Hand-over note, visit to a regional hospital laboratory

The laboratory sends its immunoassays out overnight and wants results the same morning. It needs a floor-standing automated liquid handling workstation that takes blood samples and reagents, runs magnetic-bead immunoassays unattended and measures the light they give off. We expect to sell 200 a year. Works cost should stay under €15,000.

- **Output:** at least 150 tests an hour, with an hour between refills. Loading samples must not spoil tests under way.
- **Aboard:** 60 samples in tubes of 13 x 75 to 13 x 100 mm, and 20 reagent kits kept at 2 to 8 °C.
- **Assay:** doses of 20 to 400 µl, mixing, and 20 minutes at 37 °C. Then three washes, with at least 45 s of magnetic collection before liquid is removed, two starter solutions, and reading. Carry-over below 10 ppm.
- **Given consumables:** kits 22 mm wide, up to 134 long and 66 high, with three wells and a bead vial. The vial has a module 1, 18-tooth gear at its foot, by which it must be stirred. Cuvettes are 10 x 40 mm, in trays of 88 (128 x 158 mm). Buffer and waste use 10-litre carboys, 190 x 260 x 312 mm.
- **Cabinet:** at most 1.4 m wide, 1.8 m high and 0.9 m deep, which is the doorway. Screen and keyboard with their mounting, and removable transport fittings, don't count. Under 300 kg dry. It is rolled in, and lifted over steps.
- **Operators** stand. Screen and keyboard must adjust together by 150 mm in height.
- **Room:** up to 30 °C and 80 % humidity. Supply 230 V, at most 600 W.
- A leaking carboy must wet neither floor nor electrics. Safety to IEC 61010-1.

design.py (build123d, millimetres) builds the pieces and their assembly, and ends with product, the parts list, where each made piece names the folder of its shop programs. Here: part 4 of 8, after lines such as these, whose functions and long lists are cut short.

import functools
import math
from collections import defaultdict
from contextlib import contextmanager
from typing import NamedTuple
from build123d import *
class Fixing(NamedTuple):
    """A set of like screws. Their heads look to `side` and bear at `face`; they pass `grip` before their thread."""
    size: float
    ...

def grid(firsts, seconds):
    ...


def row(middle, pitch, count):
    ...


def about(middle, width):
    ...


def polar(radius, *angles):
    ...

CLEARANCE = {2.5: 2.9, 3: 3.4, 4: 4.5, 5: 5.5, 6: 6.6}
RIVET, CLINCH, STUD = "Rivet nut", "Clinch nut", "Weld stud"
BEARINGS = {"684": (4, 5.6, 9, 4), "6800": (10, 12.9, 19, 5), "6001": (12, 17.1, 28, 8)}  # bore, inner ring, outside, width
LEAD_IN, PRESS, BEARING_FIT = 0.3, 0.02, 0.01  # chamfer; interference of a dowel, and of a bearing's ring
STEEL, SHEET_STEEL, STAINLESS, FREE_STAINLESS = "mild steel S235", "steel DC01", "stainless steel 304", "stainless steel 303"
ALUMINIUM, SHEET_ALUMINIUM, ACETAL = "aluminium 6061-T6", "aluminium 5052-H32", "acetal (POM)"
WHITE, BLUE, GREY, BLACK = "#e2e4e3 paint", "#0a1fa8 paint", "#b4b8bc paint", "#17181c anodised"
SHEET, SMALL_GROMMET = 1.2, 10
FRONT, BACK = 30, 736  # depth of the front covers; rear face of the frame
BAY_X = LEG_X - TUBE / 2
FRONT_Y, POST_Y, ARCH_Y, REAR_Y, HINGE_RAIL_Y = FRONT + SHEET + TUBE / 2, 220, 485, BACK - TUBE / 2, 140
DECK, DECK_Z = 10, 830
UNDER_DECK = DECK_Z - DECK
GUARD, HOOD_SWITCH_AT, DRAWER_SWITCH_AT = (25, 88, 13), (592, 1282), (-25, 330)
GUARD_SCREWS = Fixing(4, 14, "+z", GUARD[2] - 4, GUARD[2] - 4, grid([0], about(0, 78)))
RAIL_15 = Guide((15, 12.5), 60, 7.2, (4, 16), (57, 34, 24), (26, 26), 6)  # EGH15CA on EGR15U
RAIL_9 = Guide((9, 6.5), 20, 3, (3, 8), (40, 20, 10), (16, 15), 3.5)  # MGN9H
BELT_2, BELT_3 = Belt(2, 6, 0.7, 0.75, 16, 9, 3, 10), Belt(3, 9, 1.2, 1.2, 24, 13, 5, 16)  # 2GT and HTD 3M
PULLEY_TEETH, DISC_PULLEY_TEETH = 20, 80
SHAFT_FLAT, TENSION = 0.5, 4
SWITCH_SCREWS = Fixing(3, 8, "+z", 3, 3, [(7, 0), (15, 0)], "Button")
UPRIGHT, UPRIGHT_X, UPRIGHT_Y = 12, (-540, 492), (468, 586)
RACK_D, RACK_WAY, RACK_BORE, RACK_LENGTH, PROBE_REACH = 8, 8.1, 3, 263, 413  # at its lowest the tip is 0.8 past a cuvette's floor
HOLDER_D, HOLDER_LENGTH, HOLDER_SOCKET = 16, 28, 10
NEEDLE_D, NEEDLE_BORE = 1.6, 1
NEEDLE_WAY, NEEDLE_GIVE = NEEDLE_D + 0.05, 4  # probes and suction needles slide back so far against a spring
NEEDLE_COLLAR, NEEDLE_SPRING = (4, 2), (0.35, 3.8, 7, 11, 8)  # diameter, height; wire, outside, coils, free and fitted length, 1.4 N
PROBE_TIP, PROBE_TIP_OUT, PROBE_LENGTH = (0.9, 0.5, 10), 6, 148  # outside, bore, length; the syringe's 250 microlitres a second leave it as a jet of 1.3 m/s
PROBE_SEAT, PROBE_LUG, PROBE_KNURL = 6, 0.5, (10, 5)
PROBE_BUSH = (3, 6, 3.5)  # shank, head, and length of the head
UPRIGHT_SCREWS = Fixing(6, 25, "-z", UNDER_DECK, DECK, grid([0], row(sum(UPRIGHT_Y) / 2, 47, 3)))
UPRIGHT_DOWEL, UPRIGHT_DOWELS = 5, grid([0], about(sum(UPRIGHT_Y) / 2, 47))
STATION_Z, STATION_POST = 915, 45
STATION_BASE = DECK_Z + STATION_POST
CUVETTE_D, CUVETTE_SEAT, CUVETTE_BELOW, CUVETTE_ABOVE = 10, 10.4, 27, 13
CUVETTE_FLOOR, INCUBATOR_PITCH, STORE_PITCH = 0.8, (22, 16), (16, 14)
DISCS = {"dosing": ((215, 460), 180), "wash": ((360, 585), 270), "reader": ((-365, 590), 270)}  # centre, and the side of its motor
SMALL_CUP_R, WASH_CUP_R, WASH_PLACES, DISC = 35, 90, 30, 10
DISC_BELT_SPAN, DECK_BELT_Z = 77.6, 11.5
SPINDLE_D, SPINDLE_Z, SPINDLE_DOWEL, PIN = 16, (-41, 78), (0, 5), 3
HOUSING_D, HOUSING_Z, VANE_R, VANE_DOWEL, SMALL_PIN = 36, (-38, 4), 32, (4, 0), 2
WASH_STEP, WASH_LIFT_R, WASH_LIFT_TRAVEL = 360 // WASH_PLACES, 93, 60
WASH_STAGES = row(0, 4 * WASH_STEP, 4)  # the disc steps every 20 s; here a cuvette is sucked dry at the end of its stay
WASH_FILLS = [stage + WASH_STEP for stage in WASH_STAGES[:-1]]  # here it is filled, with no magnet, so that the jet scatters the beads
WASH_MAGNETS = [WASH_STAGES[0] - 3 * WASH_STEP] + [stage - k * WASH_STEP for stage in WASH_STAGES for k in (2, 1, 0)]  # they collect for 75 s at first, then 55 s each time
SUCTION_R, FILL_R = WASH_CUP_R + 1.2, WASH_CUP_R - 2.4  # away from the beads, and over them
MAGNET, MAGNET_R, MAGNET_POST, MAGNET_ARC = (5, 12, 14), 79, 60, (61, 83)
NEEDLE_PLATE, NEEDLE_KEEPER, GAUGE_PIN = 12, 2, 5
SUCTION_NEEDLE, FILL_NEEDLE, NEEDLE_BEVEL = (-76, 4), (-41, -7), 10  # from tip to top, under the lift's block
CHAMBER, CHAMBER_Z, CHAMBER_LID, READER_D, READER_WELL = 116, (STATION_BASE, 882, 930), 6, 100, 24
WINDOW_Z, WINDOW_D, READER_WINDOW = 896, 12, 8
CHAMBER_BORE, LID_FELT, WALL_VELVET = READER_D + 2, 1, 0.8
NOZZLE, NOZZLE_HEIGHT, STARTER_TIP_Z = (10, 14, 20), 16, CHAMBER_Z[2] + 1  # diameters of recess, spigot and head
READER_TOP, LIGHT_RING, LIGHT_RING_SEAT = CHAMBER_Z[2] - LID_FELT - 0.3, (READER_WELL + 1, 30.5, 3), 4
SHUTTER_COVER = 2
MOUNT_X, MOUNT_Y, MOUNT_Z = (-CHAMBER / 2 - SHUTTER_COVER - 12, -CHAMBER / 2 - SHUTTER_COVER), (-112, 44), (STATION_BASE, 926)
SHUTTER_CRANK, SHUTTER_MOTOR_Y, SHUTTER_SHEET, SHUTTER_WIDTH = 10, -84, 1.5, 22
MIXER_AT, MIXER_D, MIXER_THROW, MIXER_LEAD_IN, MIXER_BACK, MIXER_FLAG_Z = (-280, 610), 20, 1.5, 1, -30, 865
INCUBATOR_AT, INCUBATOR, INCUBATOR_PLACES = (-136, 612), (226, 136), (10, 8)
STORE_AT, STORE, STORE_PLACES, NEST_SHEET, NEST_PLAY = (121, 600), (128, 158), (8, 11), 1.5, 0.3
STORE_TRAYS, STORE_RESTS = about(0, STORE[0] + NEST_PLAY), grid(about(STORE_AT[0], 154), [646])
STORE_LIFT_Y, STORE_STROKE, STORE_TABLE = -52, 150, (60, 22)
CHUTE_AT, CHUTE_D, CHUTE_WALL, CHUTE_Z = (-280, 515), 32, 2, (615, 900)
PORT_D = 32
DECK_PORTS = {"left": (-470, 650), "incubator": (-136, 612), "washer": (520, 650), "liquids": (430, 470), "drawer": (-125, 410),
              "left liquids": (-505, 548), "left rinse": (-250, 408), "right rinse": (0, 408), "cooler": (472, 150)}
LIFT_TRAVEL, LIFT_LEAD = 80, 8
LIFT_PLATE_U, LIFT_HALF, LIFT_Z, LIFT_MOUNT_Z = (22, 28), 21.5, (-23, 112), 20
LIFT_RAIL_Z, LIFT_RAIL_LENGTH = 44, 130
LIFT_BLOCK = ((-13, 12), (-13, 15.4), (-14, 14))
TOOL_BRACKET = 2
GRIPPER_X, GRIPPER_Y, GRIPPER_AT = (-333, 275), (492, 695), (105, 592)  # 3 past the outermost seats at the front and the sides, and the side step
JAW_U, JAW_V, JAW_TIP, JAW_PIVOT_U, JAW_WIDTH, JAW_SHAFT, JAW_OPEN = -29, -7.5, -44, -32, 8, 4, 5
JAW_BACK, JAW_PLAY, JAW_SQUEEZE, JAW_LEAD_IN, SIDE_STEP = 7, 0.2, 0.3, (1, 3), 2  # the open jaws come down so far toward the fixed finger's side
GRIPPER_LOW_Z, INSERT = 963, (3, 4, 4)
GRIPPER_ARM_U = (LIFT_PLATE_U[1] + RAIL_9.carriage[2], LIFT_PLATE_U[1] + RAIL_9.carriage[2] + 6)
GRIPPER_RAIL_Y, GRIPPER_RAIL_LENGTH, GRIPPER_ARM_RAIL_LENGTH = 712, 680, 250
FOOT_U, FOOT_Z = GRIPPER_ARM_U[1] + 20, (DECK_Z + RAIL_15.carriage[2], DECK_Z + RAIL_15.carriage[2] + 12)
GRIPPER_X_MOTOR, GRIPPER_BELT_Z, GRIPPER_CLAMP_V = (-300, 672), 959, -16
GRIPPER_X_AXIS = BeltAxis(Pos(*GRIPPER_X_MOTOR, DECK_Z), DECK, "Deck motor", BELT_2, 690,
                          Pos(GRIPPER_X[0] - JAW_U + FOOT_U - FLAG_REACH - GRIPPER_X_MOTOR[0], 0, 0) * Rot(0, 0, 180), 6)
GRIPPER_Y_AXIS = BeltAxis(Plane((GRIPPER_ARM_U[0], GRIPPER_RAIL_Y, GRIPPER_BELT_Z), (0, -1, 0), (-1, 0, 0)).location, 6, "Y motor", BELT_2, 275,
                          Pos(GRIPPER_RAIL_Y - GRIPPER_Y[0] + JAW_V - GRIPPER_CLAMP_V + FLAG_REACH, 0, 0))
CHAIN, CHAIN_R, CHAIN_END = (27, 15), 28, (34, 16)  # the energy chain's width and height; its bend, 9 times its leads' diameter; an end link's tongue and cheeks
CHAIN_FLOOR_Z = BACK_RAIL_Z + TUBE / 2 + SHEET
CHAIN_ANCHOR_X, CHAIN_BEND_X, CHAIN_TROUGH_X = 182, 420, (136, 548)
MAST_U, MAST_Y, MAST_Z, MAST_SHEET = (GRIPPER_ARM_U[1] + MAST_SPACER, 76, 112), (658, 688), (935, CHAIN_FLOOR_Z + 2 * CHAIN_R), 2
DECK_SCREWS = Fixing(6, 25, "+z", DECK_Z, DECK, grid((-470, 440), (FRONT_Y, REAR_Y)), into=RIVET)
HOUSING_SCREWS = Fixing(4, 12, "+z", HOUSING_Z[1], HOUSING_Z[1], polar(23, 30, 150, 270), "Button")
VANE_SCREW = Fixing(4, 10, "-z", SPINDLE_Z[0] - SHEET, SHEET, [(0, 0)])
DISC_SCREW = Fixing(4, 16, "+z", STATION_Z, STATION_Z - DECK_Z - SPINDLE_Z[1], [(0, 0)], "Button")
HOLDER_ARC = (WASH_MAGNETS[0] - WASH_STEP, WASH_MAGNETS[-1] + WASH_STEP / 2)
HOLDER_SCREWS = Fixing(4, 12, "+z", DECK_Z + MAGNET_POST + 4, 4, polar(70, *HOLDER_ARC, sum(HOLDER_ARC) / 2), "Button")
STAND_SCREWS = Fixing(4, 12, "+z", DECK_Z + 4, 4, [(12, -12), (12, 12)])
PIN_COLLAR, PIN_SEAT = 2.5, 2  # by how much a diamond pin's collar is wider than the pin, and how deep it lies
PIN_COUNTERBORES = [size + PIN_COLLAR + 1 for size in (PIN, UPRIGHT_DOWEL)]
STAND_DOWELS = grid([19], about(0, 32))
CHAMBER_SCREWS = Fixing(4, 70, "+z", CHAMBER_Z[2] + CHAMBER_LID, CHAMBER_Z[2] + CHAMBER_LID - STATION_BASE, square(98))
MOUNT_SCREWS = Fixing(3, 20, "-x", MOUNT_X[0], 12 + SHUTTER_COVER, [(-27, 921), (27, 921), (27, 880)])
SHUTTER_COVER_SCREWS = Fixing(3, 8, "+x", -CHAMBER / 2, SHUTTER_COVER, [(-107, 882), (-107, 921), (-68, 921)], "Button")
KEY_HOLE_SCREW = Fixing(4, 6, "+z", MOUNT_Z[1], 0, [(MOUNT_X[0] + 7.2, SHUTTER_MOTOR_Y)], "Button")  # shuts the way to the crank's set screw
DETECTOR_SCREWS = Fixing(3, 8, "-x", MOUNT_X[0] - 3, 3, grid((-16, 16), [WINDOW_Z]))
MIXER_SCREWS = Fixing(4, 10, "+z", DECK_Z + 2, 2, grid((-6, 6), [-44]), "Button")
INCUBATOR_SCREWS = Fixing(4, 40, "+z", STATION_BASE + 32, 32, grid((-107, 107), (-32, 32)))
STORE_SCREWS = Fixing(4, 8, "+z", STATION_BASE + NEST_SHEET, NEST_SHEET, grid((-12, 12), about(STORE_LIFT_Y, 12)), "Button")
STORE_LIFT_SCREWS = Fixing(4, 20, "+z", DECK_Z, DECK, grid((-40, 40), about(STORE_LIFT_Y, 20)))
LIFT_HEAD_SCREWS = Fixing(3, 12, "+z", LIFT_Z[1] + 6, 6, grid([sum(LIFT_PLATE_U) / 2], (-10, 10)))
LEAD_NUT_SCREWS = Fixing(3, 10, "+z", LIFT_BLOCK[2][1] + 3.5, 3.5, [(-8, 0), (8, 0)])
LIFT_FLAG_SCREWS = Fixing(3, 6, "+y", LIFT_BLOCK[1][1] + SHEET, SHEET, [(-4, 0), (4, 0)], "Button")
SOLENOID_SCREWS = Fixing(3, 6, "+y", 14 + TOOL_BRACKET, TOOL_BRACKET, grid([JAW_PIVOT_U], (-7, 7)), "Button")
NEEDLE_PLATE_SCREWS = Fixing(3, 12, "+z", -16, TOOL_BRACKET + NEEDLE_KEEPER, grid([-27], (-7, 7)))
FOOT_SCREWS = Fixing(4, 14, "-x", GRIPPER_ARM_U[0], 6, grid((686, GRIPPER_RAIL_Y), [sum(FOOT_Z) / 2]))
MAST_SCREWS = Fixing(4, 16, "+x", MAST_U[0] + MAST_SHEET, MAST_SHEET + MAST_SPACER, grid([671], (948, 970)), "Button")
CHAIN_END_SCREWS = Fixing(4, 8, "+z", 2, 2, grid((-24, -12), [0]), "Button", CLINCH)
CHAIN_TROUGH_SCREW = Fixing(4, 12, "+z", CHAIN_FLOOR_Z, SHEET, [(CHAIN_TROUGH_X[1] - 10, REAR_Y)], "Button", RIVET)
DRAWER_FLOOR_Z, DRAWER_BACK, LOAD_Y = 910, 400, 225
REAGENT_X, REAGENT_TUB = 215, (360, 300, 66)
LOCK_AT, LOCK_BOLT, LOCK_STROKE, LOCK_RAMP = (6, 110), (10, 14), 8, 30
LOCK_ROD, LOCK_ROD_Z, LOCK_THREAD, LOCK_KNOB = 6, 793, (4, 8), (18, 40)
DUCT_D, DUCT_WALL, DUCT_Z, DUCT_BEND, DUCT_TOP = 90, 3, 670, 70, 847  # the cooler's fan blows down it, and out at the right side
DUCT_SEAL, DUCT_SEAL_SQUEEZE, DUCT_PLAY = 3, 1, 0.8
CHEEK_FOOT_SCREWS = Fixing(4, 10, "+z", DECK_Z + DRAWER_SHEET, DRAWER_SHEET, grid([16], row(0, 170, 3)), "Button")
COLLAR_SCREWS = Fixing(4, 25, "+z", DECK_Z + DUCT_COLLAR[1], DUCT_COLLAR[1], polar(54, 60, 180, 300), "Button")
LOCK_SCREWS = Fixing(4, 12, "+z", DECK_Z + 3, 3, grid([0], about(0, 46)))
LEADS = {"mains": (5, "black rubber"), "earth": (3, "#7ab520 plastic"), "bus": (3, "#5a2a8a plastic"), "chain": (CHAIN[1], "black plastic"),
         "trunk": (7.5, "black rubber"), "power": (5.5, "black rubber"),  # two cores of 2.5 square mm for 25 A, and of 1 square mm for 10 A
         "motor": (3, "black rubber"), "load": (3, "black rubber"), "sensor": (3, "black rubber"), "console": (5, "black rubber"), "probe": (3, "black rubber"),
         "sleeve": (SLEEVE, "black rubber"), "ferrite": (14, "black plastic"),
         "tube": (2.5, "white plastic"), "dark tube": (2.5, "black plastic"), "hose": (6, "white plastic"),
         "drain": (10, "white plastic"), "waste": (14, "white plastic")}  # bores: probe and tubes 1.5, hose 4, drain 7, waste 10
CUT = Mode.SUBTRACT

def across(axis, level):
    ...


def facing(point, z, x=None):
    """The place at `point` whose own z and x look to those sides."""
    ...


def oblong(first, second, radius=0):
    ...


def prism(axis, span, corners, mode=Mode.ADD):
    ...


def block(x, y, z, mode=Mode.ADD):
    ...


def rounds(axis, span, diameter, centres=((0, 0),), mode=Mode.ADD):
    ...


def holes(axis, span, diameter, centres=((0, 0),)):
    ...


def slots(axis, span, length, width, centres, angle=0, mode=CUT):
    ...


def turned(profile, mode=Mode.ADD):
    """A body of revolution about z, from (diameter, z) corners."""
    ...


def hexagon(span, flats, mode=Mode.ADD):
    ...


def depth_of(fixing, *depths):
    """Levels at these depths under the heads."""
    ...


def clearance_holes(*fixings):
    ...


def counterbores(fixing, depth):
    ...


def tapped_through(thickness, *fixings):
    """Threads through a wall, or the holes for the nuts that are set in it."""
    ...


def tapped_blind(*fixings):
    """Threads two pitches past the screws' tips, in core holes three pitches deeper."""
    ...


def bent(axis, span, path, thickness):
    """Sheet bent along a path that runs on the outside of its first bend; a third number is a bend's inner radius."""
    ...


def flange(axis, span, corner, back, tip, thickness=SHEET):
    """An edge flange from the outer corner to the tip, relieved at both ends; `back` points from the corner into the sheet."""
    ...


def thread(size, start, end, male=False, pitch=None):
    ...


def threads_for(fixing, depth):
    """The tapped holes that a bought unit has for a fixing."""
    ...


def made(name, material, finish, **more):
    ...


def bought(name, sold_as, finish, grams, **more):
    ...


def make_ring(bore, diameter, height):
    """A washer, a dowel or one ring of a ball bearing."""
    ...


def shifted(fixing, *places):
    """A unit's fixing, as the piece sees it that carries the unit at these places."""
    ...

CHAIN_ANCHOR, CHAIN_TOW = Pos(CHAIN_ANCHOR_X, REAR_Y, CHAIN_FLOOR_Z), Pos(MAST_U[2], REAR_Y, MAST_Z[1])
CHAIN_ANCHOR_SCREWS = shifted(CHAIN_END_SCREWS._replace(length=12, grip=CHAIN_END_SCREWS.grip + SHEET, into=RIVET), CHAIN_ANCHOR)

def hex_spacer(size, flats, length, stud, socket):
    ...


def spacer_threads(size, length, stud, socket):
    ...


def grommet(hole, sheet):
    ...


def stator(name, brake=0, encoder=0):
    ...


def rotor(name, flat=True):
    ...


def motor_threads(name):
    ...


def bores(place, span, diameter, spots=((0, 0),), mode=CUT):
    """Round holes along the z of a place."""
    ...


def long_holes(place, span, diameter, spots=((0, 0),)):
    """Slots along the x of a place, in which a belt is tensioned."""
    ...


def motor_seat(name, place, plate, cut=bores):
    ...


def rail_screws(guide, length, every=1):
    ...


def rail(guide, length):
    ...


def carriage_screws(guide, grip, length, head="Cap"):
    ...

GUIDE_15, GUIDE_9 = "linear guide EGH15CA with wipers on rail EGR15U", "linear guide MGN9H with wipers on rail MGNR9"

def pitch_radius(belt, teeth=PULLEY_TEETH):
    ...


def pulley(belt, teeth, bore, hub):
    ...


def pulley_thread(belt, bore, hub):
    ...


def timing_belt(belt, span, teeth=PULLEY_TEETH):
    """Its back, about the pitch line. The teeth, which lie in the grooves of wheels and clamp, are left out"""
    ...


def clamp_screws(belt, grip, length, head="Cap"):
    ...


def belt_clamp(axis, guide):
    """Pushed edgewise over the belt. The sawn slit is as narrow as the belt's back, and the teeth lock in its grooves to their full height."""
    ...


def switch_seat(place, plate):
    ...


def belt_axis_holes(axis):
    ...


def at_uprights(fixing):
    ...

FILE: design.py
@made("Rack cap", ALUMINIUM, BLACK)
def make_rack_cap():
    """Its mouth is flared, so that the tube does not chafe."""
    with BuildPart() as cap:
        turned([(RACK_D + 0.7, -7), (11, -7), (11, 8), (7, 15), (RACK_BORE + 1.6, 15), (RACK_BORE, 14.2), (RACK_BORE, 0), (RACK_D + 0.1, 0), (RACK_D + 0.1, LEAD_IN - 7)])
    return cap.part


@made("Probe holder", ACETAL, "black plastic", threads=[thread(6, (0, 0, 0), (0, 0, PROBE_SEAT + 2))])
def make_probe_holder():
    """It insulates the probe, which is the level sensor's electrode. Its top meets the cage 2 above home, where the encoder finds its zero."""
    seat, tapped, spring = HOLDER_LENGTH - HOLDER_SOCKET, PROBE_SEAT + 2, PROBE_SEAT + NEEDLE_COLLAR[1] + NEEDLE_SPRING[4]
    tube = LEADS["tube"][0] + 0.1
    with BuildPart() as holder:
        turned([(6, 0), (HOLDER_D - 2, 0), (HOLDER_D, 1), (HOLDER_D, HOLDER_LENGTH), (RACK_D + 2 * LEAD_IN, HOLDER_LENGTH), (RACK_D, HOLDER_LENGTH - LEAD_IN), (RACK_D, seat),
                (tube, seat), (tube, spring), (5, spring), (5, tapped), (6, tapped)])
        holes("x", (-HOLDER_D / 2, 0), 3, [(0, seat + HOLDER_SOCKET / 2)])
    return holder.part


@made("Probe nut", FREE_STAINLESS, "stainless steel", threads=[thread(6, (0, 0, 1.6), (0, 0, PROBE_SEAT + PROBE_LUG), male=True)])
def make_probe_nut():
    """Knurled. Its top is the probe's only contact: a crash lifts the collar off it, and the drive stops within 1 of the probe's 4 of give."""
    (head, height), (bore, seat, depth), top = PROBE_KNURL, PROBE_BUSH, PROBE_SEAT + PROBE_LUG
    with BuildPart() as nut:
        turned([(seat, -height), (head - 1, -height), (head, 0.5 - height), (head, 0), (4.6, 0), (4.6, 1.6), (6, 1.6), (6, top - 0.7), (4.6, top), (bore, top),
                (bore, depth - height), (seat, depth - height)])
    return nut.part


@made("Probe bush", "PTFE", "white plastic")
def make_probe_bush():
    """It guides the probe and insulates it from the nut: lifted, the probe is coupled by only 1.7 pF."""
    (shank, head, height), top = PROBE_BUSH, PROBE_KNURL[1] + PROBE_SEAT
    tight = head + 4 * PRESS
    with BuildPart() as bush:
        turned([(NEEDLE_WAY, 0), (tight, 0), (tight, height - LEAD_IN), (tight - 2 * LEAD_IN, height), (shank, height), (shank, top - LEAD_IN), (shank - 2 * LEAD_IN, top), (NEEDLE_WAY, top)])
    return bush.part


@bought("Probe lug", "solder tag M6, tinned brass", "brass", 0.4)
def make_probe_lug():
    with BuildPart() as lug:
        rounds("z", (-PROBE_LUG, 0), 11)
        block((-2, 2), (-13, 0), (-PROBE_LUG, 0))
        holes("z", (-PROBE_LUG, 0), 6.4)
    return lug.part


def cut_tube(bore, diameter, length):
    with BuildPart() as tube:
        turned(oblong((bore, diameter), (0, length)))
    return tube.part


@made("Probe", "stainless steel 316", "stainless steel")
def make_probe():
    """The dosing tube, of 1.5 bore, is pushed 10 over its top; the relief valve's 1 bar pulls at it with 0.2 N."""
    return cut_tube(NEEDLE_BORE, NEEDLE_D, PROBE_LENGTH)


@made("Probe tip", "stainless steel 316", "stainless steel")
def make_probe_tip():
    diameter, bore, length = PROBE_TIP
    return cut_tube(bore, diameter, length)


@made("Needle collar", STAINLESS, "stainless steel")
def make_needle_collar():
    """The spring bears on its flange; its sleeve ends the needle's give."""
    (diameter, height), top = NEEDLE_COLLAR, NEEDLE_COLLAR[1] + NEEDLE_SPRING[4] - NEEDLE_GIVE
    with BuildPart() as collar:
        turned([(NEEDLE_WAY, 0), (diameter, 0), (diameter, height), (2.9, height), (2.9, top), (NEEDLE_WAY, top)])
    return collar.part


@made("Needle spring", STAINLESS, "stainless steel")
def make_needle_spring():
    wire, outside, _, _, fitted = NEEDLE_SPRING
    return cut_tube(outside - 2 * wire, outside, fitted)


# ---- Lift ----

LIFT_RAIL = facing((LIFT_PLATE_U[0], 0, LIFT_RAIL_Z), "-x", "+z")
LIFT_MOTOR_SEAT = facing((0, 0, LIFT_HEAD_SCREWS.face), "-z", "-x")
LIFT_SWITCH = facing((LIFT_PLATE_U[0], LIFT_BLOCK[1][1] + SHEET / 2, LIFT_TRAVEL), "-x", "+z")
LIFT_MOUNT_SCREWS = shifted(carriage_screws(RAIL_9, 5, 8, "Button"), facing((GRIPPER_ARM_U[0], 0, LIFT_MOUNT_Z), "-x"))
LIFT_BLOCK_SCREWS = shifted(carriage_screws(RAIL_9, 27, 30), facing((LIFT_PLATE_U[0], 0, 0), "-x", "+z"))
FINGER_SCREWS = LIFT_BLOCK_SCREWS._replace(length=35, face=LIFT_BLOCK_SCREWS.face - 5, grip=32, spots=[at for at in LIFT_BLOCK_SCREWS.spots if at[0] < 0])
GRIPPER_Y_CLAMP = facing((LIFT_PLATE_U[1], GRIPPER_CLAMP_V, GRIPPER_BELT_Z - GRIPPER_LOW_Z - pitch_radius(BELT_2)), "+x", "-y")
GRIPPER_Y_CLAMP_SCREWS = shifted(clamp_screws(BELT_2, 6, 12, "Button"), GRIPPER_Y_CLAMP)
LIFT_MOTOR = "NEMA 17 stepper motor 0.3 N m, 1.3 A, with lead screw Tr8 x 8 and flange nut"


@bought("Lift motor", LIFT_MOTOR, "black paint", 180, threads=motor_threads("Lift motor"))
def make_lift_motor():
    return stator("Lift motor")


@bought("Lift motor rotor", LIFT_MOTOR, "stainless steel", 95)
def make_lift_motor_rotor():
    return rotor("Lift motor", flat=False)


@bought("Lead nut", LIFT_MOTOR, "brass", 12)
def make_lead_nut():
    seat = LIFT_BLOCK[2][1]
    with BuildPart() as nut:
        turned([(8.05, seat - 11.5), (10.2, seat - 11.5), (10.2, seat), (22, seat), (22, LEAD_NUT_SCREWS.face), (8.05, LEAD_NUT_SCREWS.face)])
        clearance_holes(LEAD_NUT_SCREWS)
    return nut.part


@bought("Lift rail", GUIDE_9, "steel", 49)
def make_lift_rail():
    return rail(RAIL_9, LIFT_RAIL_LENGTH)


@made("Lift plate", ALUMINIUM, BLACK)
def make_lift_plate():
    with BuildPart() as plate:
        prism("x", LIFT_PLATE_U, oblong((-LIFT_HALF, LIFT_HALF), LIFT_Z, 1.5))
        tapped_through(6, shifted(rail_screws(RAIL_9, LIFT_RAIL_LENGTH, 3), LIFT_RAIL))
        switch_seat(LIFT_SWITCH, 6)
        clearance_holes(LIFT_MOUNT_SCREWS, GRIPPER_Y_CLAMP_SCREWS)
        counterbores(LIFT_MOUNT_SCREWS, 1)
        tapped_blind(LIFT_HEAD_SCREWS)
    return plate.part


@made("Lift head", ALUMINIUM, BLACK)
def make_lift_head():
    with BuildPart() as plate:
        prism("z", (LIFT_Z[1], LIFT_HEAD_SCREWS.face), oblong((-LIFT_HALF, LIFT_PLATE_U[1] + 2), (-LIFT_HALF, LIFT_HALF), 2))
        motor_seat("Lift motor", LIFT_MOTOR_SEAT, LIFT_HEAD_SCREWS.grip)
        clearance_holes(LIFT_HEAD_SCREWS)
    return plate.part

@made("Lift block", ALUMINIUM, BLACK)
def make_lift_block():
    with BuildPart() as slide:
        block(*LIFT_BLOCK)
        holes("z", LIFT_BLOCK[2], 10.3)
        clearance_holes(LIFT_BLOCK_SCREWS)
        tapped_blind(LEAD_NUT_SCREWS, LIFT_FLAG_SCREWS)
    return slide.part


@made("Lift flag", STAINLESS, "stainless steel")
def make_lift_flag():
    with BuildPart() as flag:
        prism("y", depth_of(LIFT_FLAG_SCREWS, 0, SHEET), [(-9, -5, 1), (18, -5, 1), (18, 2, 1), (10, 2), (8, 5), (-9, 5, 1)])
        clearance_holes(LIFT_FLAG_SCREWS)
    return flag.part


# ---- Gripper: its arm's datum is on the floor, under the line of the lift's screw ----

GRIPPER_RAIL = Pos(sum(GRIPPER_X) / 2 - JAW_U + FOOT_U, GRIPPER_RAIL_Y, DECK_Z)
GRIPPER_ARM_RAIL = facing((GRIPPER_ARM_U[0], sum(GRIPPER_Y) / 2 - JAW_V, GRIPPER_LOW_Z + LIFT_MOUNT_Z), "-x")
FOOT_CARRIAGE_SCREWS = shifted(carriage_screws(RAIL_15, 7, 12), Pos(FOOT_U, GRIPPER_RAIL_Y, DECK_Z))
GRIPPER_X_CLAMP = facing((FOOT_U, GRIPPER_X_MOTOR[1] + pitch_radius(BELT_2), FOOT_Z[0]), "-z", "-x")
GRIPPER_X_CLAMP_SCREWS = shifted(clamp_screws(BELT_2, 8, 16), GRIPPER_X_CLAMP)


@bought("Gripper rail", GUIDE_15, "steel", 850)
def make_gripper_rail():
    return rail(RAIL_15, GRIPPER_RAIL_LENGTH)


@bought("Gripper arm rail", GUIDE_9, "steel", 95)
def make_gripper_arm_rail():
    return rail(RAIL_9, GRIPPER_ARM_RAIL_LENGTH)


@bought("Gripper X belt", "timing belt 1420-2GT-6", "black rubber", 13, material="rubber")
def make_gripper_x_belt():
    return timing_belt(BELT_2, GRIPPER_X_AXIS.span)


@bought("Gripper Y belt", "timing belt 590-2GT-6", "black rubber", 5, material="rubber")
def make_gripper_y_belt():
    return timing_belt(BELT_2, GRIPPER_Y_AXIS.span)


@made("Gripper belt clamp", ALUMINIUM, BLACK)
def make_gripper_belt_clamp():
    return belt_clamp(GRIPPER_X_AXIS, RAIL_15)


@made("Idler spacer", ALUMINIUM, "aluminium")
def make_idler_spacer():
    with BuildPart() as spacer:
        turned([(3.2, 0), (10, 0), (10, 4), (8, GRIPPER_X_AXIS.spacer), (3.2, GRIPPER_X_AXIS.spacer)])
    return spacer.part


@made("Gripper foot", ALUMINIUM, BLACK)
def make_gripper_foot():
    with BuildPart() as foot:
        block(about(FOOT_U, 2 * (FOOT_U - GRIPPER_ARM_U[1])), (GRIPPER_X_MOTOR[1] - 4, GRIPPER_RAIL_Y + 20), FOOT_Z)
        for screws in (FOOT_CARRIAGE_SCREWS, GRIPPER_X_CLAMP_SCREWS):
            clearance_holes(screws)
            counterbores(screws, 6)
        tapped_blind(FOOT_SCREWS)
    return foot.part


@made("Gripper arm", ALUMINIUM, BLACK)
def make_gripper_arm():
    tip, rear, foot = GRIPPER_RAIL_Y - GRIPPER_Y_AXIS.span - 10, GRIPPER_RAIL_Y + 22, FOOT_Z[0] + 0.6
    low, high = GRIPPER_BELT_Z - 21, GRIPPER_BELT_Z + 34
    with BuildPart() as arm:
        prism("x", GRIPPER_ARM_U, [(tip, low, 6), (690, low, 3), (690, 872), (680, 866), (680, foot, 1), (rear, foot, 2), (rear, high, 4), (tip, high, 12)])
        tapped_through(6, shifted(rail_screws(RAIL_9, GRIPPER_ARM_RAIL_LENGTH, 3), GRIPPER_ARM_RAIL), MAST_SCREWS)
        belt_axis_holes(GRIPPER_Y_AXIS)
        clearance_holes(FOOT_SCREWS)
    return arm.part


@made("Chain mast", SHEET_ALUMINIUM, BLACK)
def make_chain_mast():
    """It takes the gripper's leads up past the back rail, and tows their chain."""
    (root, edge, tow), (foot, top), face = MAST_U, MAST_Z, MAST_Y[1] - MAST_SHEET
    with BuildPart() as mast:
        prism("y", (face, MAST_Y[1]), [(root, foot), (edge, foot, 3), (edge, top - 100, 20), (tow, top - 20, 10), (tow, top), (root, top)])
        flange("z", MAST_Z, (root, MAST_Y[1]), (1, 0), (root, MAST_Y[0]), MAST_SHEET)
        flange("x", (root, tow), (face, top), (0, -1), (REAR_Y + CHAIN[0] / 2, top), MAST_SHEET)
        clearance_holes(MAST_SCREWS)
        tapped_through(MAST_SHEET, shifted(CHAIN_END_SCREWS, CHAIN_TOW))
    return mast.part


@made("Mast spacer", ALUMINIUM, "aluminium")
def make_mast_spacer():
    (y, low), (_, high) = MAST_SCREWS.spots
    with BuildPart() as spacer:
        block((GRIPPER_ARM_U[1], MAST_U[0]), about(y, 25), (low - 10, high + 10))
        clearance_holes(MAST_SCREWS)
    return spacer.part


@made("Chain trough", "galvanised steel DX51D", "zinc steel")
def make_chain_trough():
    (front, rear), under = about(REAR_Y, CHAIN[0] + 6), CHAIN_FLOOR_Z - SHEET
    with BuildPart() as trough:
        bent("x", CHAIN_TROUGH_X, [(front, under + 18), (front, under), (rear, under), (rear, under + 18)], SHEET)
        clearance_holes(CHAIN_ANCHOR_SCREWS, CHAIN_TROUGH_SCREW)
    return trough.part


@bought("Chain end", "end link with strain relief for energy chain 27 x 15, bend radius 28", "black plastic", 4)
def make_chain_end():
    """Its datum is under its mouth."""
    with BuildPart() as link:
        block((-CHAIN_END[1], 0), about(0, CHAIN[0]), (0, CHAIN[1]))
        block((-CHAIN_END[1], 0), about(0, CHAIN[0] - 7), (0, CHAIN[1]), CUT)
        block((-CHAIN_END[0], 0), about(0, CHAIN[0]), (0, CHAIN_END_SCREWS.grip))
        clearance_holes(CHAIN_END_SCREWS)
    return link.part


@made("Jaw bracket", SHEET_ALUMINIUM, BLACK)
def make_jaw_bracket():
    face = LIFT_BLOCK[0][0]
    with BuildPart() as bracket:
        bent("z", LIFT_BLOCK[2], [(face, LIFT_BLOCK[1][0]), (face, SOLENOID_SCREWS.face), (JAW_PIVOT_U - 12, SOLENOID_SCREWS.face)], TOOL_BRACKET)
        clearance_holes(LIFT_BLOCK_SCREWS, SOLENOID_SCREWS)
    return bracket.part


JAW_SOLENOID = "rotary solenoid 24 V 4 W, 0.05 N m, with return spring"


@bought("Jaw solenoid", JAW_SOLENOID, "zinc steel", 35, threads=threads_for(SOLENOID_SCREWS, 5))
def make_jaw_solenoid():
    with BuildPart() as solenoid:
        rounds("y", (-2, SOLENOID_SCREWS.face - TOOL_BRACKET), 22, [(JAW_PIVOT_U, 0)])
        holes("y", (-2, 12), JAW_SHAFT + 0.05, [(JAW_PIVOT_U, 0)])
        tapped_through(5, SOLENOID_SCREWS)
    return solenoid.part


@bought("Jaw solenoid shaft", JAW_SOLENOID, "steel", 2.3)
def make_jaw_solenoid_shaft():
    with BuildPart() as shaft:
        rounds("y", (-12, 12), JAW_SHAFT, [(JAW_PIVOT_U, 0)])
        block(about(JAW_PIVOT_U, 4), (-12, -3), (2 - SHAFT_FLAT, 2), CUT)
    return shaft.part


def finger(corners, shift):
    """Its groove is a little wider than a cuvette, and flares at the tip."""
    radius, (flare, rise) = (CUVETTE_D + JAW_PLAY) / 2, JAW_LEAD_IN
    prism("y", about(JAW_V, JAW_WIDTH), corners)
    holes("z", (JAW_TIP, JAW_TIP + 14), 2 * radius, [(JAW_U + shift, JAW_V)])
    with Locations((JAW_U + shift, JAW_V, JAW_TIP + rise / 2)):
        Cone(radius + flare, radius, rise, mode=CUT)


@made("Fixed finger", "PA12", "white plastic")
def make_fixed_finger():
    seat, grip, back = LIFT_BLOCK_SCREWS.face, JAW_U + 3.5, JAW_U + JAW_BACK
    with BuildPart() as jaw:
        finger([(seat, 13), (FINGER_SCREWS.face, 13), (FINGER_SCREWS.face, -13), (grip, -22), (grip, JAW_TIP), (back, JAW_TIP), (back, -24), (seat, -15)], -JAW_PLAY / 2)
        clearance_holes(FINGER_SCREWS)
    return jaw.part


@made("Moving finger", "PA12", "white plastic")
def make_moving_finger():
    grip, back = JAW_U - 3.5, JAW_U - JAW_BACK
    with BuildPart() as jaw:
        finger([(JAW_PIVOT_U + 6, 8, 2), (JAW_PIVOT_U - 6, 8, 2), (JAW_PIVOT_U - 6, -18), (back, -24), (back, JAW_TIP), (grip, JAW_TIP), (grip, -16), (JAW_PIVOT_U + 6, -6)],
               JAW_PLAY / 2 + JAW_SQUEEZE)
        holes("y", about(JAW_V, JAW_WIDTH), JAW_SHAFT + 0.1, [(JAW_PIVOT_U, 0)])
        holes("z", (0, 8), CLEARANCE[INSERT[0]], [(JAW_PIVOT_U, JAW_V)])
        holes("z", (8 - INSERT[2], 8), INSERT[1], [(JAW_PIVOT_U, JAW_V)])
    return jaw.part


@bought("Thread insert", "INSERT M3x4", "brass", 0.2)
def make_thread_insert():
    with BuildPart() as insert:
        turned(oblong(INSERT[:2], (-INSERT[2], 0)))
    return insert.part


# ---- Disc drives: the datum is on the deck, at the spindle, with x toward the motor ----

DISC_DRIVES = {name: Pos(*at, DECK_Z) * Rot(0, 0, angle) for name, (at, angle) in DISCS.items()}
DISC_MOTOR_SEAT = Pos(DISC_BELT_SPAN, 0, -DECK)
DISC_SWITCH = facing((-VANE_R, 0, -DECK), "-z", "+y")
WASHER = Pos(*DISCS["wash"][0], 0)
POST_SCREWS = [shifted(screws, Pos(*at, 0))
               for screws, at in ((CHAMBER_SCREWS, DISCS["reader"][0]), (INCUBATOR_SCREWS, INCUBATOR_AT), (GUARD_SCREWS, DRAWER_SWITCH_AT))]
POSTS = [at for screws in POST_SCREWS for at in screws.spots] + STORE_RESTS


@made("Deck", ALUMINIUM, "anodised aluminium")
def make_deck():
    through = (UNDER_DECK, DECK_Z)
    with BuildPart() as deck:
        prism("z", through, oblong((2 - BAY_X, BAY_X - 2), (FRONT + 2, BACK - 1), 5))
        clearance_holes(DECK_SCREWS, at_uprights(UPRIGHT_SCREWS), shifted(STORE_LIFT_SCREWS, Pos(*STORE_AT, 0)))
        holes("z", through, UPRIGHT_DOWEL - PRESS, [(x, y) for x in UPRIGHT_X for _, y in UPRIGHT_DOWELS])
        holes("z", through, PORT_D, DECK_PORTS.values())
        holes("z", through, CHUTE_D + 0.4, [CHUTE_AT])
        for place in DISC_DRIVES.values():
            bores(place, (-DECK, 0), HOUSING_D + 0.3)
            motor_seat("Deck motor", place * DISC_MOTOR_SEAT, DECK, long_holes)
            bores(place * DISC_SWITCH, (-DECK, 0), SWITCH_SCREWS.size, SWITCH_SCREWS.spots)
        motor_seat("Mixer motor", Pos(*MIXER_AT, UNDER_DECK), DECK)
        belt_axis_holes(GRIPPER_X_AXIS)
        holes("z", through, 4, POSTS + shifted(HOLDER_SCREWS, WASHER).spots)
        holes("z", through, LOCK_ROD + 3, [LOCK_AT])
        holes("z", through, DUCT_D + 2 * DUCT_PLAY, [(REAGENT_X, LOAD_Y)])
        bores(WASHER * Pos(WASH_LIFT_R, 0, 0), through, PIN - PRESS, STAND_DOWELS)
        bores(WASHER * Pos(WASH_LIFT_R, 0, 0), (DECK_Z - PIN_SEAT, DECK_Z), PIN_COUNTERBORES[0], STAND_DOWELS[1:])
        holes("z", (DECK_Z - PIN_SEAT, DECK_Z), PIN_COUNTERBORES[1], grid(UPRIGHT_X, [UPRIGHT_DOWELS[1][1]]))
        prism("z", through, oblong(about(STORE_AT[0], STORE_TABLE[0] + 6), about(STORE_AT[1] + STORE_LIFT_Y, STORE_TABLE[1] + 6), 6), CUT)
        tapped_through(DECK, shifted(HOUSING_SCREWS, *DISC_DRIVES.values()), shifted(rail_screws(RAIL_15, GRIPPER_RAIL_LENGTH), GRIPPER_RAIL),
                       shifted(STAND_SCREWS, WASHER * Pos(WASH_LIFT_R, 0, 0)), shifted(MIXER_SCREWS, Pos(*MIXER_AT, 0)),
                       shifted(CHEEK_FOOT_SCREWS, *DRAWER_CHEEKS), shifted(LOCK_SCREWS, Pos(*LOCK_AT, 0)), shifted(COLLAR_SCREWS, REAGENT_BAY))
    return deck.part


@bought("Deck grommet", "rubber grommet for a 32 mm hole in 10 mm plate", "black rubber", 6, material="rubber")
def make_deck_grommet():
    return grommet(PORT_D, DECK)


@bought("Station post", "polyamide hex standoff M4 x 45 with brass threads, male-female", "black plastic", 6, threads=spacer_threads(4, STATION_POST, 8, 11))
def make_station_post():
    return hex_spacer(4, 10, STATION_POST, 8, 11)


@made("Spindle housing", ALUMINIUM, "aluminium")
def make_spindle_housing():
    (low, top), seat, width = HOUSING_Z, BEARINGS["6001"][2] - BEARING_FIT, BEARINGS["6001"][3]
    with BuildPart() as housing:
        turned([(HOUSING_D - 1, low), (HOUSING_D, low + 0.5), (HOUSING_D, 0), (56, 0), (56, top), (seat + 1, top), (seat, top - 0.5), (seat, top - width), (24, top - width),
                (24, low + width), (seat, low + width), (seat, low + 0.5), (seat + 1, low)])
        clearance_holes(HOUSING_SCREWS)
    return housing.part


@made("Spindle", FREE_STAINLESS, "stainless steel")
def make_spindle():
    """The upper bearing is pressed on and locates it. The lower one slides on with retaining compound, against creep, which sets under a wave spring's preload."""
    (low, top), (bore, _, _, width), shoulder = SPINDLE_Z, BEARINGS["6001"], HOUSING_Z[1]
    sliding, tight = bore - 2 * BEARING_FIT, bore + BEARING_FIT
    with BuildPart() as spindle:
        turned([(0, low), (sliding - 1, low), (sliding, low + 0.5), (sliding, shoulder - width - 1), (tight, shoulder - width), (tight, shoulder), (SPINDLE_D - 0.02, shoulder),
                (SPINDLE_D - 0.02, top - 0.5), (SPINDLE_D - 1, top), (0, top)])
        tapped_blind(VANE_SCREW, shifted(DISC_SCREW, Pos(0, 0, -DECK_Z)))
        holes("z", (top - 6, top), PIN - PRESS, [SPINDLE_DOWEL])
        holes("z", (low, low + 6), SMALL_PIN + 0.1, [VANE_DOWEL])
    return spindle.part


@bought("Wave spring", "crest-to-crest wave spring 12.2 x 15, free length 5, 25 N at 3", "stainless steel", 0.5)
def make_wave_spring():
    return make_ring(12.2, 15, HOUSING_Z[0] - SPINDLE_Z[0])


@made("Home vane", STAINLESS, "stainless steel")
def make_home_vane():
    low, reach = VANE_SCREW.face, VANE_R + SHEET / 2
    with BuildPart() as vane:
        bent("y", (-3, 3), [(0, low), (-reach, low), (-reach, -DECK - 5.3)], SHEET)
        rounds("z", (low, low + SHEET), 15)
        clearance_holes(VANE_SCREW)
        slots("z", (low, low + SHEET), VANE_DOWEL[0] + SMALL_PIN + 0.4, SMALL_PIN + 0.05, [(VANE_DOWEL[0] / 2, 0)])  # keyed by the spindle's dowel
    return vane.part


@bought("Disc pulley", "timing pulley 2GT, 80 teeth, bore 16", "aluminium", 45, material=ALUMINIUM, threads=pulley_thread(BELT_2, SPINDLE_D, 28))
def make_disc_pulley():
    return pulley(BELT_2, DISC_PULLEY_TEETH, SPINDLE_D, 28)


@bought("Disc belt", "timing belt 260-2GT-6", "black rubber", 2.5, material="rubber")
def make_disc_belt():
    return timing_belt(BELT_2, DISC_BELT_SPAN, DISC_PULLEY_TEETH)


def disc_seats(cups):
    """The pilot, screw hole and dowel hole by which a disc sits on its spindle, and its cuvette seats."""
    top = DECK_Z + SPINDLE_Z[1]
    holes("z", (CHAMBER_Z[1], top), SPINDLE_D + 0.04)
    clearance_holes(DISC_SCREW)
    holes("z", (top, CHAMBER_Z[2]), 3.1, [SPINDLE_DOWEL])
    holes("z", (STATION_Z - CUVETTE_BELOW - 1, STATION_Z), CUVETTE_SEAT, cups)


SMALL_CUPS = polar(SMALL_CUP_R, 0, 90, 180, 270)


@made("Dosing disc", ACETAL, "black plastic")
def make_dosing_disc():
    with BuildPart() as disc:
        rounds("z", (STATION_Z - DISC, STATION_Z), 2 * SMALL_CUP_R + 20)
        disc_seats(SMALL_CUPS)
    return disc.part


@made("Wash disc", ACETAL, "black plastic")
def make_wash_disc():
    with BuildPart() as disc:
        rounds("z", (STATION_Z - DISC, STATION_Z), 2 * WASH_CUP_R + 20)
        disc_seats(polar(WASH_CUP_R, *[angle - DISCS["wash"][1] for angle in range(0, 360, WASH_STEP)]))
    return disc.part


@made("Reader disc", ACETAL, "black plastic")
def make_reader_disc():
    with BuildPart() as disc:
        rounds("z", (CHAMBER_Z[1] + 1, READER_TOP), READER_D)
        holes("z", (STATION_Z, CHAMBER_Z[2]), READER_WELL, SMALL_CUPS + [(0, 0)])
        disc_seats(SMALL_CUPS)
        for axis in "xy":
            for hand in (-1, 1):
                holes(axis, (hand * SMALL_CUP_R, hand * READER_D), READER_WINDOW, [(0, WINDOW_Z)])
    return disc.part


@bought("Cuvette", "reaction cuvette 10 x 40, polypropylene", "clear", 0.7, material="PP")
def make_cuvette():
    with BuildPart() as cup:
        turned([(0, -CUVETTE_BELOW), (6, -CUVETTE_BELOW), (CUVETTE_D, 3 - CUVETTE_BELOW), (CUVETTE_D, 0), (13, 0), (13, 1.5), (CUVETTE_D, 1.5), (CUVETTE_D, CUVETTE_ABOVE),
                (CUVETTE_D - 1.2, CUVETTE_ABOVE), (CUVETTE_D - 1.2, 3.4 - CUVETTE_BELOW), (5.4, CUVETTE_FLOOR - CUVETTE_BELOW), (0, CUVETTE_FLOOR - CUVETTE_BELOW)])
    return cup.part


# ---- Washer ----

@bought("Magnet post", "brass hex standoff M4 x 60, male-female", "brass", 27, threads=spacer_threads(4, MAGNET_POST, 8, 11))
def make_magnet_post():
    return hex_spacer(4, 8, MAGNET_POST, 8, 11)


@made("Magnet holder", SHEET_ALUMINIUM, BLACK)
def make_magnet_holder():
    """An arc under the disc, inside the cuvettes' circle, with a notch for each magnet."""
    (inner, outer), (start, end), thickness = MAGNET_ARC, HOLDER_ARC, HOLDER_SCREWS.grip
    with BuildPart() as holder:
        with BuildSketch(across("z", HOLDER_SCREWS.face - thickness)):
            with BuildLine(mode=Mode.PRIVATE):
                middle = CenterArc((0, 0), (inner + outer) / 2, start, end - start)
            SlotArc(middle, outer - inner)
            with Locations(*[Rot(0, 0, angle) * Pos(MAGNET_R, 0) for angle in WASH_MAGNETS]):
                Rectangle(MAGNET[0], MAGNET[1] + 0.2, align=(Align.MIN, Align.CENTER), mode=CUT)
        extrude(amount=thickness)
        clearance_holes(HOLDER_SCREWS)
    return holder.part


@bought("Wash magnet", "neodymium block magnet N52, 14 x 12 x 5", "nickel", 6.3)
def make_wash_magnet():
    with BuildPart() as magnet:
        Box(*MAGNET, align=(Align.MIN, Align.CENTER, Align.MIN))
    return magnet.part


WASH_LOW_Z = GRIPPER_LOW_Z + WASH_LIFT_TRAVEL - LIFT_TRAVEL
KEEPER_Z = depth_of(NEEDLE_PLATE_SCREWS, NEEDLE_PLATE_SCREWS.grip, TOOL_BRACKET)
NEEDLE_PLATE_Z = (KEEPER_Z[0] - NEEDLE_PLATE, KEEPER_Z[0])
COLLAR_Z = KEEPER_Z[0] - NEEDLE_SPRING[4] - NEEDLE_COLLAR[1]
SUCTION_SPOTS = [(x - WASH_LIFT_R, y) for x, y in polar(SUCTION_R, *WASH_STAGES)]
FILL_SPOTS = [(x - WASH_LIFT_R, y) for x, y in polar(FILL_R, *WASH_FILLS)]
GAUGE_SPOTS = [(x - WASH_LIFT_R, y) for x, y in polar(WASH_CUP_R, *about(0, 8 * WASH_STEP))]
KEEPER_SCREWS = Fixing(3, 10, "+z", KEEPER_Z[1], NEEDLE_KEEPER, [(x - WASH_LIFT_R, y) for x, y in polar(WASH_CUP_R - 14, -52, 52)], "Button")


@made("Lift stand", STEEL, "zinc steel")
def make_lift_stand():
    back = LIFT_PLATE_U[1] + STAND_SCREWS.grip
    with BuildPart() as stand:
        bent("y", (-20, 20), [(4, DECK_Z), (back, DECK_Z), (back, WASH_LOW_Z + LIFT_MOUNT_Z + 15)], STAND_SCREWS.grip)
        clearance_holes(STAND_SCREWS)
        holes("z", (DECK_Z, STAND_SCREWS.face), PIN + PRESS, STAND_DOWELS)
        tapped_through(STAND_SCREWS.grip, shifted(LIFT_MOUNT_SCREWS, Pos(0, 0, WASH_LOW_Z)))
    return stand.part


@made("Needle bracket", SHEET_ALUMINIUM, BLACK)
def make_needle_bracket():
    face = LIFT_BLOCK[0][0]
    with BuildPart() as bracket:
        bent("y", (-13, 13), [(face, LIFT_BLOCK[2][1]), (face, KEEPER_Z[1]), (face - 20, KEEPER_Z[1])], TOOL_BRACKET)
        clearance_holes(LIFT_BLOCK_SCREWS, NEEDLE_PLATE_SCREWS)
    return bracket.part


def wash_head_plate(span):
    """Two gauge pins, dropped through it into the disc's seats, set the head while its screws are tightened."""
    half = [(-9, 8, 3), (0, 11, 3), (0, 42, 10), (-24, 75, 10), (-61, 97, 5), (-76, 85, 5), (-40, 24, 10)]
    prism("z", span, half + [(x, -y, r) for x, y, r in half[::-1]])
    holes("z", span, NEEDLE_WAY, SUCTION_SPOTS + FILL_SPOTS)
    holes("z", span, GAUGE_PIN, GAUGE_SPOTS)


@made("Needle plate", "acrylic", "white plastic")
def make_needle_plate():
    with BuildPart() as plate:
        wash_head_plate(NEEDLE_PLATE_Z)
        holes("z", (COLLAR_Z, NEEDLE_PLATE_Z[1]), NEEDLE_COLLAR[0] + 0.2, SUCTION_SPOTS)
        tapped_through(NEEDLE_PLATE, NEEDLE_PLATE_SCREWS, KEEPER_SCREWS)
    return plate.part


@made("Needle keeper", SHEET_ALUMINIUM, BLACK)
def make_needle_keeper():
    with BuildPart() as keeper:
        wash_head_plate(KEEPER_Z)
        clearance_holes(NEEDLE_PLATE_SCREWS, KEEPER_SCREWS)
    return keeper.part


@made("Suction needle", "stainless steel 316", "stainless steel")
def make_suction_needle():
    """Its tip is cut aslant, so that it doesn't seal on the cuvette's floor."""
    with BuildPart() as tube:
        add(cut_tube(NEEDLE_BORE, NEEDLE_D, SUCTION_NEEDLE[1] - SUCTION_NEEDLE[0]))
        split(bisect_by=Plane(Pos(-NEEDLE_D / 2, 0, 0.01) * Rot(0, -NEEDLE_BEVEL, 0)))
    return tube.part


@made("Fill needle", "stainless steel 316", "stainless steel")
def make_fill_needle():
    return cut_tube(NEEDLE_BORE, NEEDLE_D, FILL_NEEDLE[1] - FILL_NEEDLE[0])


# ---- Reader ----

SHUTTER_MOTOR_SEAT = facing((MOUNT_X[0], SHUTTER_MOTOR_Y, WINDOW_Z), "+x", "+z")
STARTER_SPOTS = grid([0], about(0, 5))
SHUTTER_MOTOR = "NEMA 11 stepper motor 0.1 N m, 0.7 A"

@made("Dark chamber", ALUMINIUM, BLACK)
def make_dark_chamber():
    with BuildPart() as chamber:
        prism("z", CHAMBER_Z[::2], oblong(about(0, CHAMBER), about(0, CHAMBER), 8))
        holes("z", CHAMBER_Z[1:], CHAMBER_BORE)
        holes("z", CHAMBER_Z[:2], SPINDLE_D + 1)
        holes("x", (-CHAMBER / 2, -SMALL_CUP_R), WINDOW_D, [(0, WINDOW_Z)])
        clearance_holes(CHAMBER_SCREWS)
        holes("z", (CHAMBER_Z[0] + 20, CHAMBER_Z[2]), CLEARANCE[6], CHAMBER_SCREWS.spots)
        tapped_blind(MOUNT_SCREWS)
    return chamber.part


@made("Chamber lid", ALUMINIUM, BLACK)
def make_chamber_lid():
    span = depth_of(CHAMBER_SCREWS, CHAMBER_LID, 0)
    with BuildPart() as lid:
        prism("z", span, oblong(about(0, CHAMBER), about(0, CHAMBER), 8))
        holes("z", span, LIGHT_RING[0], SMALL_CUPS[:1])
        holes("z", (span[0], span[0] + LIGHT_RING_SEAT), LIGHT_RING[1] + 0.5, SMALL_CUPS[:1])
        holes("z", span, NOZZLE[1], SMALL_CUPS[2:3])
        clearance_holes(CHAMBER_SCREWS)
    return lid.part


@made("Starter nozzle", "PVC", "black plastic")
def make_starter_nozzle():
    """It keeps peroxide and lye off the aluminium. The two injectors stand 5 free in its recess, so that their drops touch neither it nor each other."""
    recess, spigot, head = NOZZLE[0], NOZZLE[1] - 0.1, NOZZLE[2]
    with BuildPart() as nozzle:
        turned([(recess, 0), (spigot - 2 * LEAD_IN, 0), (spigot, LEAD_IN), (spigot, CHAMBER_LID), (head, CHAMBER_LID), (head, NOZZLE_HEIGHT), (0, NOZZLE_HEIGHT),
                (0, CHAMBER_LID), (recess, CHAMBER_LID)])
        holes("z", (CHAMBER_LID, NOZZLE_HEIGHT), NEEDLE_D + 0.1, STARTER_SPOTS)
    return nozzle.part


@made("Lid felt", "felt", "#101010 felt")
def make_lid_felt():
    """A light trap that stands 0.3 clear of the disc."""
    span = (CHAMBER_Z[2] - LID_FELT, CHAMBER_Z[2])
    with BuildPart() as felt:
        rounds("z", span, CHAMBER_BORE - 0.2)
        slots("z", span, 2 * (LIGHT_RING[1] + 1), LIGHT_RING[1] + 1, [(SMALL_CUP_R + (LIGHT_RING[1] + 1) / 2, 0)])
        holes("z", span, CUVETTE_D + 1, SMALL_CUPS[2:3])
    return felt.part


@made("Light ring", ALUMINIUM, BLACK)
def make_light_ring():
    """It slides on the disc's top and shuts the loading hole off from the chamber."""
    return cut_tube(*LIGHT_RING)


@made("Light ring cushion", "foam", "black plastic")
def make_light_ring_cushion():
    """Squeezed by a quarter, it presses the ring down with some 10 N, which drag with 0.1 N m."""
    return cut_tube(*LIGHT_RING)


@bought("Wall velvet", "self-adhesive black velvet light-trap tape 0.8 x 45", "#101010 felt", 4, material="felt")
def make_wall_velvet():
    with BuildPart() as tape:
        turned(oblong((CHAMBER_BORE - 2 * WALL_VELVET, CHAMBER_BORE), about(sum(CHAMBER_Z[1:]) / 2, 45)))
        holes("x", (-CHAMBER / 2, 0), WINDOW_D, [(0, WINDOW_Z)])
    return tape.part


@made("Detector mount", ALUMINIUM, BLACK)
def make_detector_mount():
    """Crank and blade work in a pocket that is shut all round."""
    (outer, inner), (low, high) = MOUNT_X, about(WINDOW_Z, SHUTTER_WIDTH + 0.3)
    with BuildPart() as mount:
        block(MOUNT_X, MOUNT_Y, MOUNT_Z)
        prism("x", (outer + 4, inner), oblong((SHUTTER_MOTOR_Y - 18, -56), (WINDOW_Z - 17.5, WINDOW_Z + 20), 6), CUT)
        prism("x", (inner - SHUTTER_SHEET - 0.2, inner), [(-60, low), (38, low, 6), (38, high, 6), (-60, high)], CUT)
        holes("x", MOUNT_X, WINDOW_D, [(0, WINDOW_Z)])
        motor_seat("Shutter motor", SHUTTER_MOTOR_SEAT, 4)
        clearance_holes(MOUNT_SCREWS)
        tapped_through(12, DETECTOR_SCREWS, SHUTTER_COVER_SCREWS, KEY_HOLE_SCREW)
    return mount.part


@made("Shutter cover", SHEET_ALUMINIUM, BLACK)
def make_shutter_cover():
    """Bedded in black sealant on both faces."""
    span = (MOUNT_X[1], MOUNT_X[1] + SHUTTER_COVER)
    with BuildPart() as cover:
        block(span, MOUNT_Y, MOUNT_Z)
        holes("x", span, WINDOW_D, [(0, WINDOW_Z)])
        clearance_holes(MOUNT_SCREWS, SHUTTER_COVER_SCREWS)
    return cover.part


@bought("Detector", "photon-counting photomultiplier head 5 V with counter and USB, 300 to 650 nm", "black paint", 90)
def make_detector():
    with BuildPart() as head:
        prism("x", depth_of(DETECTOR_SCREWS, 0, 3), oblong((-20, 20), about(WINDOW_Z, 24), 3))
        rounds("x", (MOUNT_X[0] - 72, MOUNT_X[0]), 24, [(0, WINDOW_Z)])
        holes("x", (MOUNT_X[0] - 2, MOUNT_X[0]), WINDOW_D, [(0, WINDOW_Z)])
        clearance_holes(DETECTOR_SCREWS)
    return head.part


@made("Shutter blade", STAINLESS, "blackened steel")
def make_shutter_blade():
    span, pin = (MOUNT_X[1] - SHUTTER_SHEET - 0.1, MOUNT_X[1] - 0.1), SHUTTER_MOTOR_Y - SHUTTER_CRANK
    low, high = about(WINDOW_Z, SHUTTER_WIDTH)
    with BuildPart() as blade:
        prism("x", span, [(pin - 6, low, 2), (12, low, 2), (12, high, 2), (pin + 6, high, 2), (pin + 6, high + 6, 2), (pin - 6, high + 6, 2)])
        holes("x", span, WINDOW_D, [(-2 * SHUTTER_CRANK, WINDOW_Z)])
        slots("x", span, SHUTTER_CRANK + 5, 3.2, [(pin, WINDOW_Z + SHUTTER_CRANK / 2)], 90)
    return blade.part


@made("Shutter crank", ALUMINIUM, "aluminium")
def make_shutter_crank():
    with BuildPart() as crank:
        turned(oblong((5, 26), (0, 5.4)))
        holes("z", (0, 5.4), PIN - PRESS, [(0, SHUTTER_CRANK)])
        holes("x", (0, 13), 3, [(0, 2.7)])
    return crank.part


@bought("Shutter motor", SHUTTER_MOTOR, "black paint", 110, threads=motor_threads("Shutter motor"))
def make_shutter_motor():
    return stator("Shutter motor")


@bought("Shutter motor rotor", SHUTTER_MOTOR, "steel", 32)
def make_shutter_motor_rotor():
    return rotor("Shutter motor")


# ---- Mixer, incubator, cuvette store and chute ----

MIXER_MOTOR = "NEMA 17 stepper motor 0.13 N m, 1 A"
MIXER_SWITCH = facing((0, MIXER_BACK + MIXER_SCREWS.grip, MIXER_FLAG_Z), "+y", "-x")
MIXER_SWITCH_SCREWS = shifted(SWITCH_SCREWS._replace(into=CLINCH), MIXER_SWITCH)


@bought("Mixer motor", MIXER_MOTOR, "black paint", 130, threads=motor_threads("Mixer motor"))
def make_mixer_motor():
    return stator("Mixer motor")


@bought("Mixer motor rotor", MIXER_MOTOR, "steel", 30)
def make_mixer_motor_rotor():
    return rotor("Mixer motor")


@made("Mixer cup", ACETAL, "white plastic")
def make_mixer_cup():
    """A pin in its side is the flag that parks it with the pocket toward +x."""
    height, pocket = STATION_Z - CUVETTE_BELOW + 7 - DECK_Z - 4, CUVETTE_D + 1
    with BuildPart() as cup:
        turned([(5.6, 0), (MIXER_D, 0), (MIXER_D, height), (0, height), (0, 14), (5, 14), (5, LEAD_IN)])
        with Locations((MIXER_THROW, 0, height)):
            CounterSinkHole(pocket / 2, pocket / 2 + MIXER_LEAD_IN, 8, 90)
        holes("x", (0, MIXER_D / 2), 3, [(0, 6)])
        holes("y", (-MIXER_D / 2, -1), SMALL_PIN - 0.05, [(0, MIXER_FLAG_Z - DECK_Z - 4)])
    return cup.part


@made("Mixer bracket", SHEET_ALUMINIUM, BLACK)
def make_mixer_bracket():
    """The cuvette's collar rides on a slot whose end lies over the parked pocket, so that it goes in and out upright."""
    sheet, eye = MIXER_SCREWS.grip, CUVETTE_D + 0.8
    with BuildPart() as bracket:
        bent("x", (-22, 14), [(12, STATION_Z), (MIXER_BACK, STATION_Z), (MIXER_BACK, DECK_Z + sheet), (-52, DECK_Z + sheet)], sheet)
        slots("z", (STATION_Z - sheet, STATION_Z), eye + MIXER_THROW, eye, [(MIXER_THROW / 2, 0)])
        clearance_holes(MIXER_SCREWS)
        tapped_through(sheet, MIXER_SWITCH_SCREWS)
    return bracket.part


def cuvette_places(pitches, counts):
    return grid(*[row(0, pitch, count) for pitch, count in zip(pitches, counts)])


SENSOR_STUDS = Fixing(4, 5, "-z", STATION_BASE, 0, [(-88, 0), (88, 0)])


@made("Incubator block", ALUMINIUM, BLACK)
def make_incubator_block():
    with BuildPart() as incubator:
        prism("z", (STATION_BASE, STATION_Z), oblong(*[about(0, size) for size in INCUBATOR], 4))
        holes("z", (STATION_Z - CUVETTE_BELOW - 0.5, STATION_Z), CUVETTE_SEAT, cuvette_places(INCUBATOR_PITCH, INCUBATOR_PLACES))
        clearance_holes(INCUBATOR_SCREWS)
        counterbores(INCUBATOR_SCREWS, 8)
        tapped_blind(SENSOR_STUDS)
    return incubator.part


def foam_ring(inside, wall, height):
    with BuildPart() as ring:
        prism("z", (0, height), oblong(*[about(0, size + 2 * wall) for size in inside], 4 + wall))
        prism("z", (0, height), oblong(*[about(0, size) for size in inside], 1), CUT)
    return ring.part


@made("Incubator jacket", "foam", "dark grey plastic")
def make_incubator_jacket():
    return foam_ring(INCUBATOR, 8, 20)


@bought("Heater mat", "self-adhesive etched-foil heater 24 V 60 W", "#c8701e plastic", 30)
def make_heater_mat():
    with BuildPart() as mat:
        prism("z", (STATION_BASE - 1.5, STATION_BASE), oblong((-75, 75), (-55, 55), 5))
    return mat.part


def stud_sensor(flats):
    with BuildPart() as sensor:
        hexagon((0, 10), flats)
        rounds("z", (-SENSOR_STUDS.length, 0), SENSOR_STUDS.size)
    return sensor.part


@bought("Thermistor", "NTC thermistor 10 k with M4 stud", "brass", 3, threads=[thread(4, (0, 0, 0), (0, 0, -5), male=True)])
def make_thermistor():
    return stud_sensor(7)


@bought("Thermal cut out", "thermal cut-out 60 C, 10 A, with M4 stud", "black plastic", 6, threads=[thread(4, (0, 0, 0), (0, 0, -5), male=True)])
def make_thermal_cut_out():
    return stud_sensor(16)


@made("Tray nest", STAINLESS, "stainless steel")
def make_tray_nest():
    return pan(*[about(0, size + 2 * (NEST_PLAY + NEST_SHEET)) for size in (2 * STORE[0] + NEST_PLAY, STORE[1])], STATION_BASE, 12, NEST_SHEET, STORE_SCREWS)


def pan(x, y, floor, height, thickness, *screws):
    """A sheet with its four edges turned up."""
    with BuildPart() as tray:
        block(x, y, (floor, floor + thickness))
        for axis, span, edges in (("x", x, y), ("y", y, x)):
            for edge, back in zip(edges, (1, -1)):
                flange(axis, span, (edge, floor), (back, 0), (edge, floor + height), thickness)
        clearance_holes(*screws)
    return tray.part


@bought("Cuvette tray", "disposable tray for 88 cuvettes", "white plastic", 60, material="PP", prop=True)
def make_cuvette_tray():
    with BuildPart() as tray:
        prism("z", (STATION_BASE + NEST_SHEET, STATION_Z), oblong(*[about(0, size) for size in STORE], 4))
        chamfer(tray.faces().sort_by(Axis.Z)[0].edges(), 1.2)
        prism("z", (STATION_BASE, STATION_Z - 6), oblong(*[about(0, size - 4) for size in STORE], 2), CUT)
        holes("z", (STATION_Z - 6, STATION_Z), CUVETTE_SEAT, cuvette_places(STORE_PITCH, STORE_PLACES))
    return tray.part


STORE_LIFT = "guided rod actuator, stroke 150, 60 N, with NEMA 17 stepper motor 1.3 A, lead screw, 24 V spring brake and home switch"
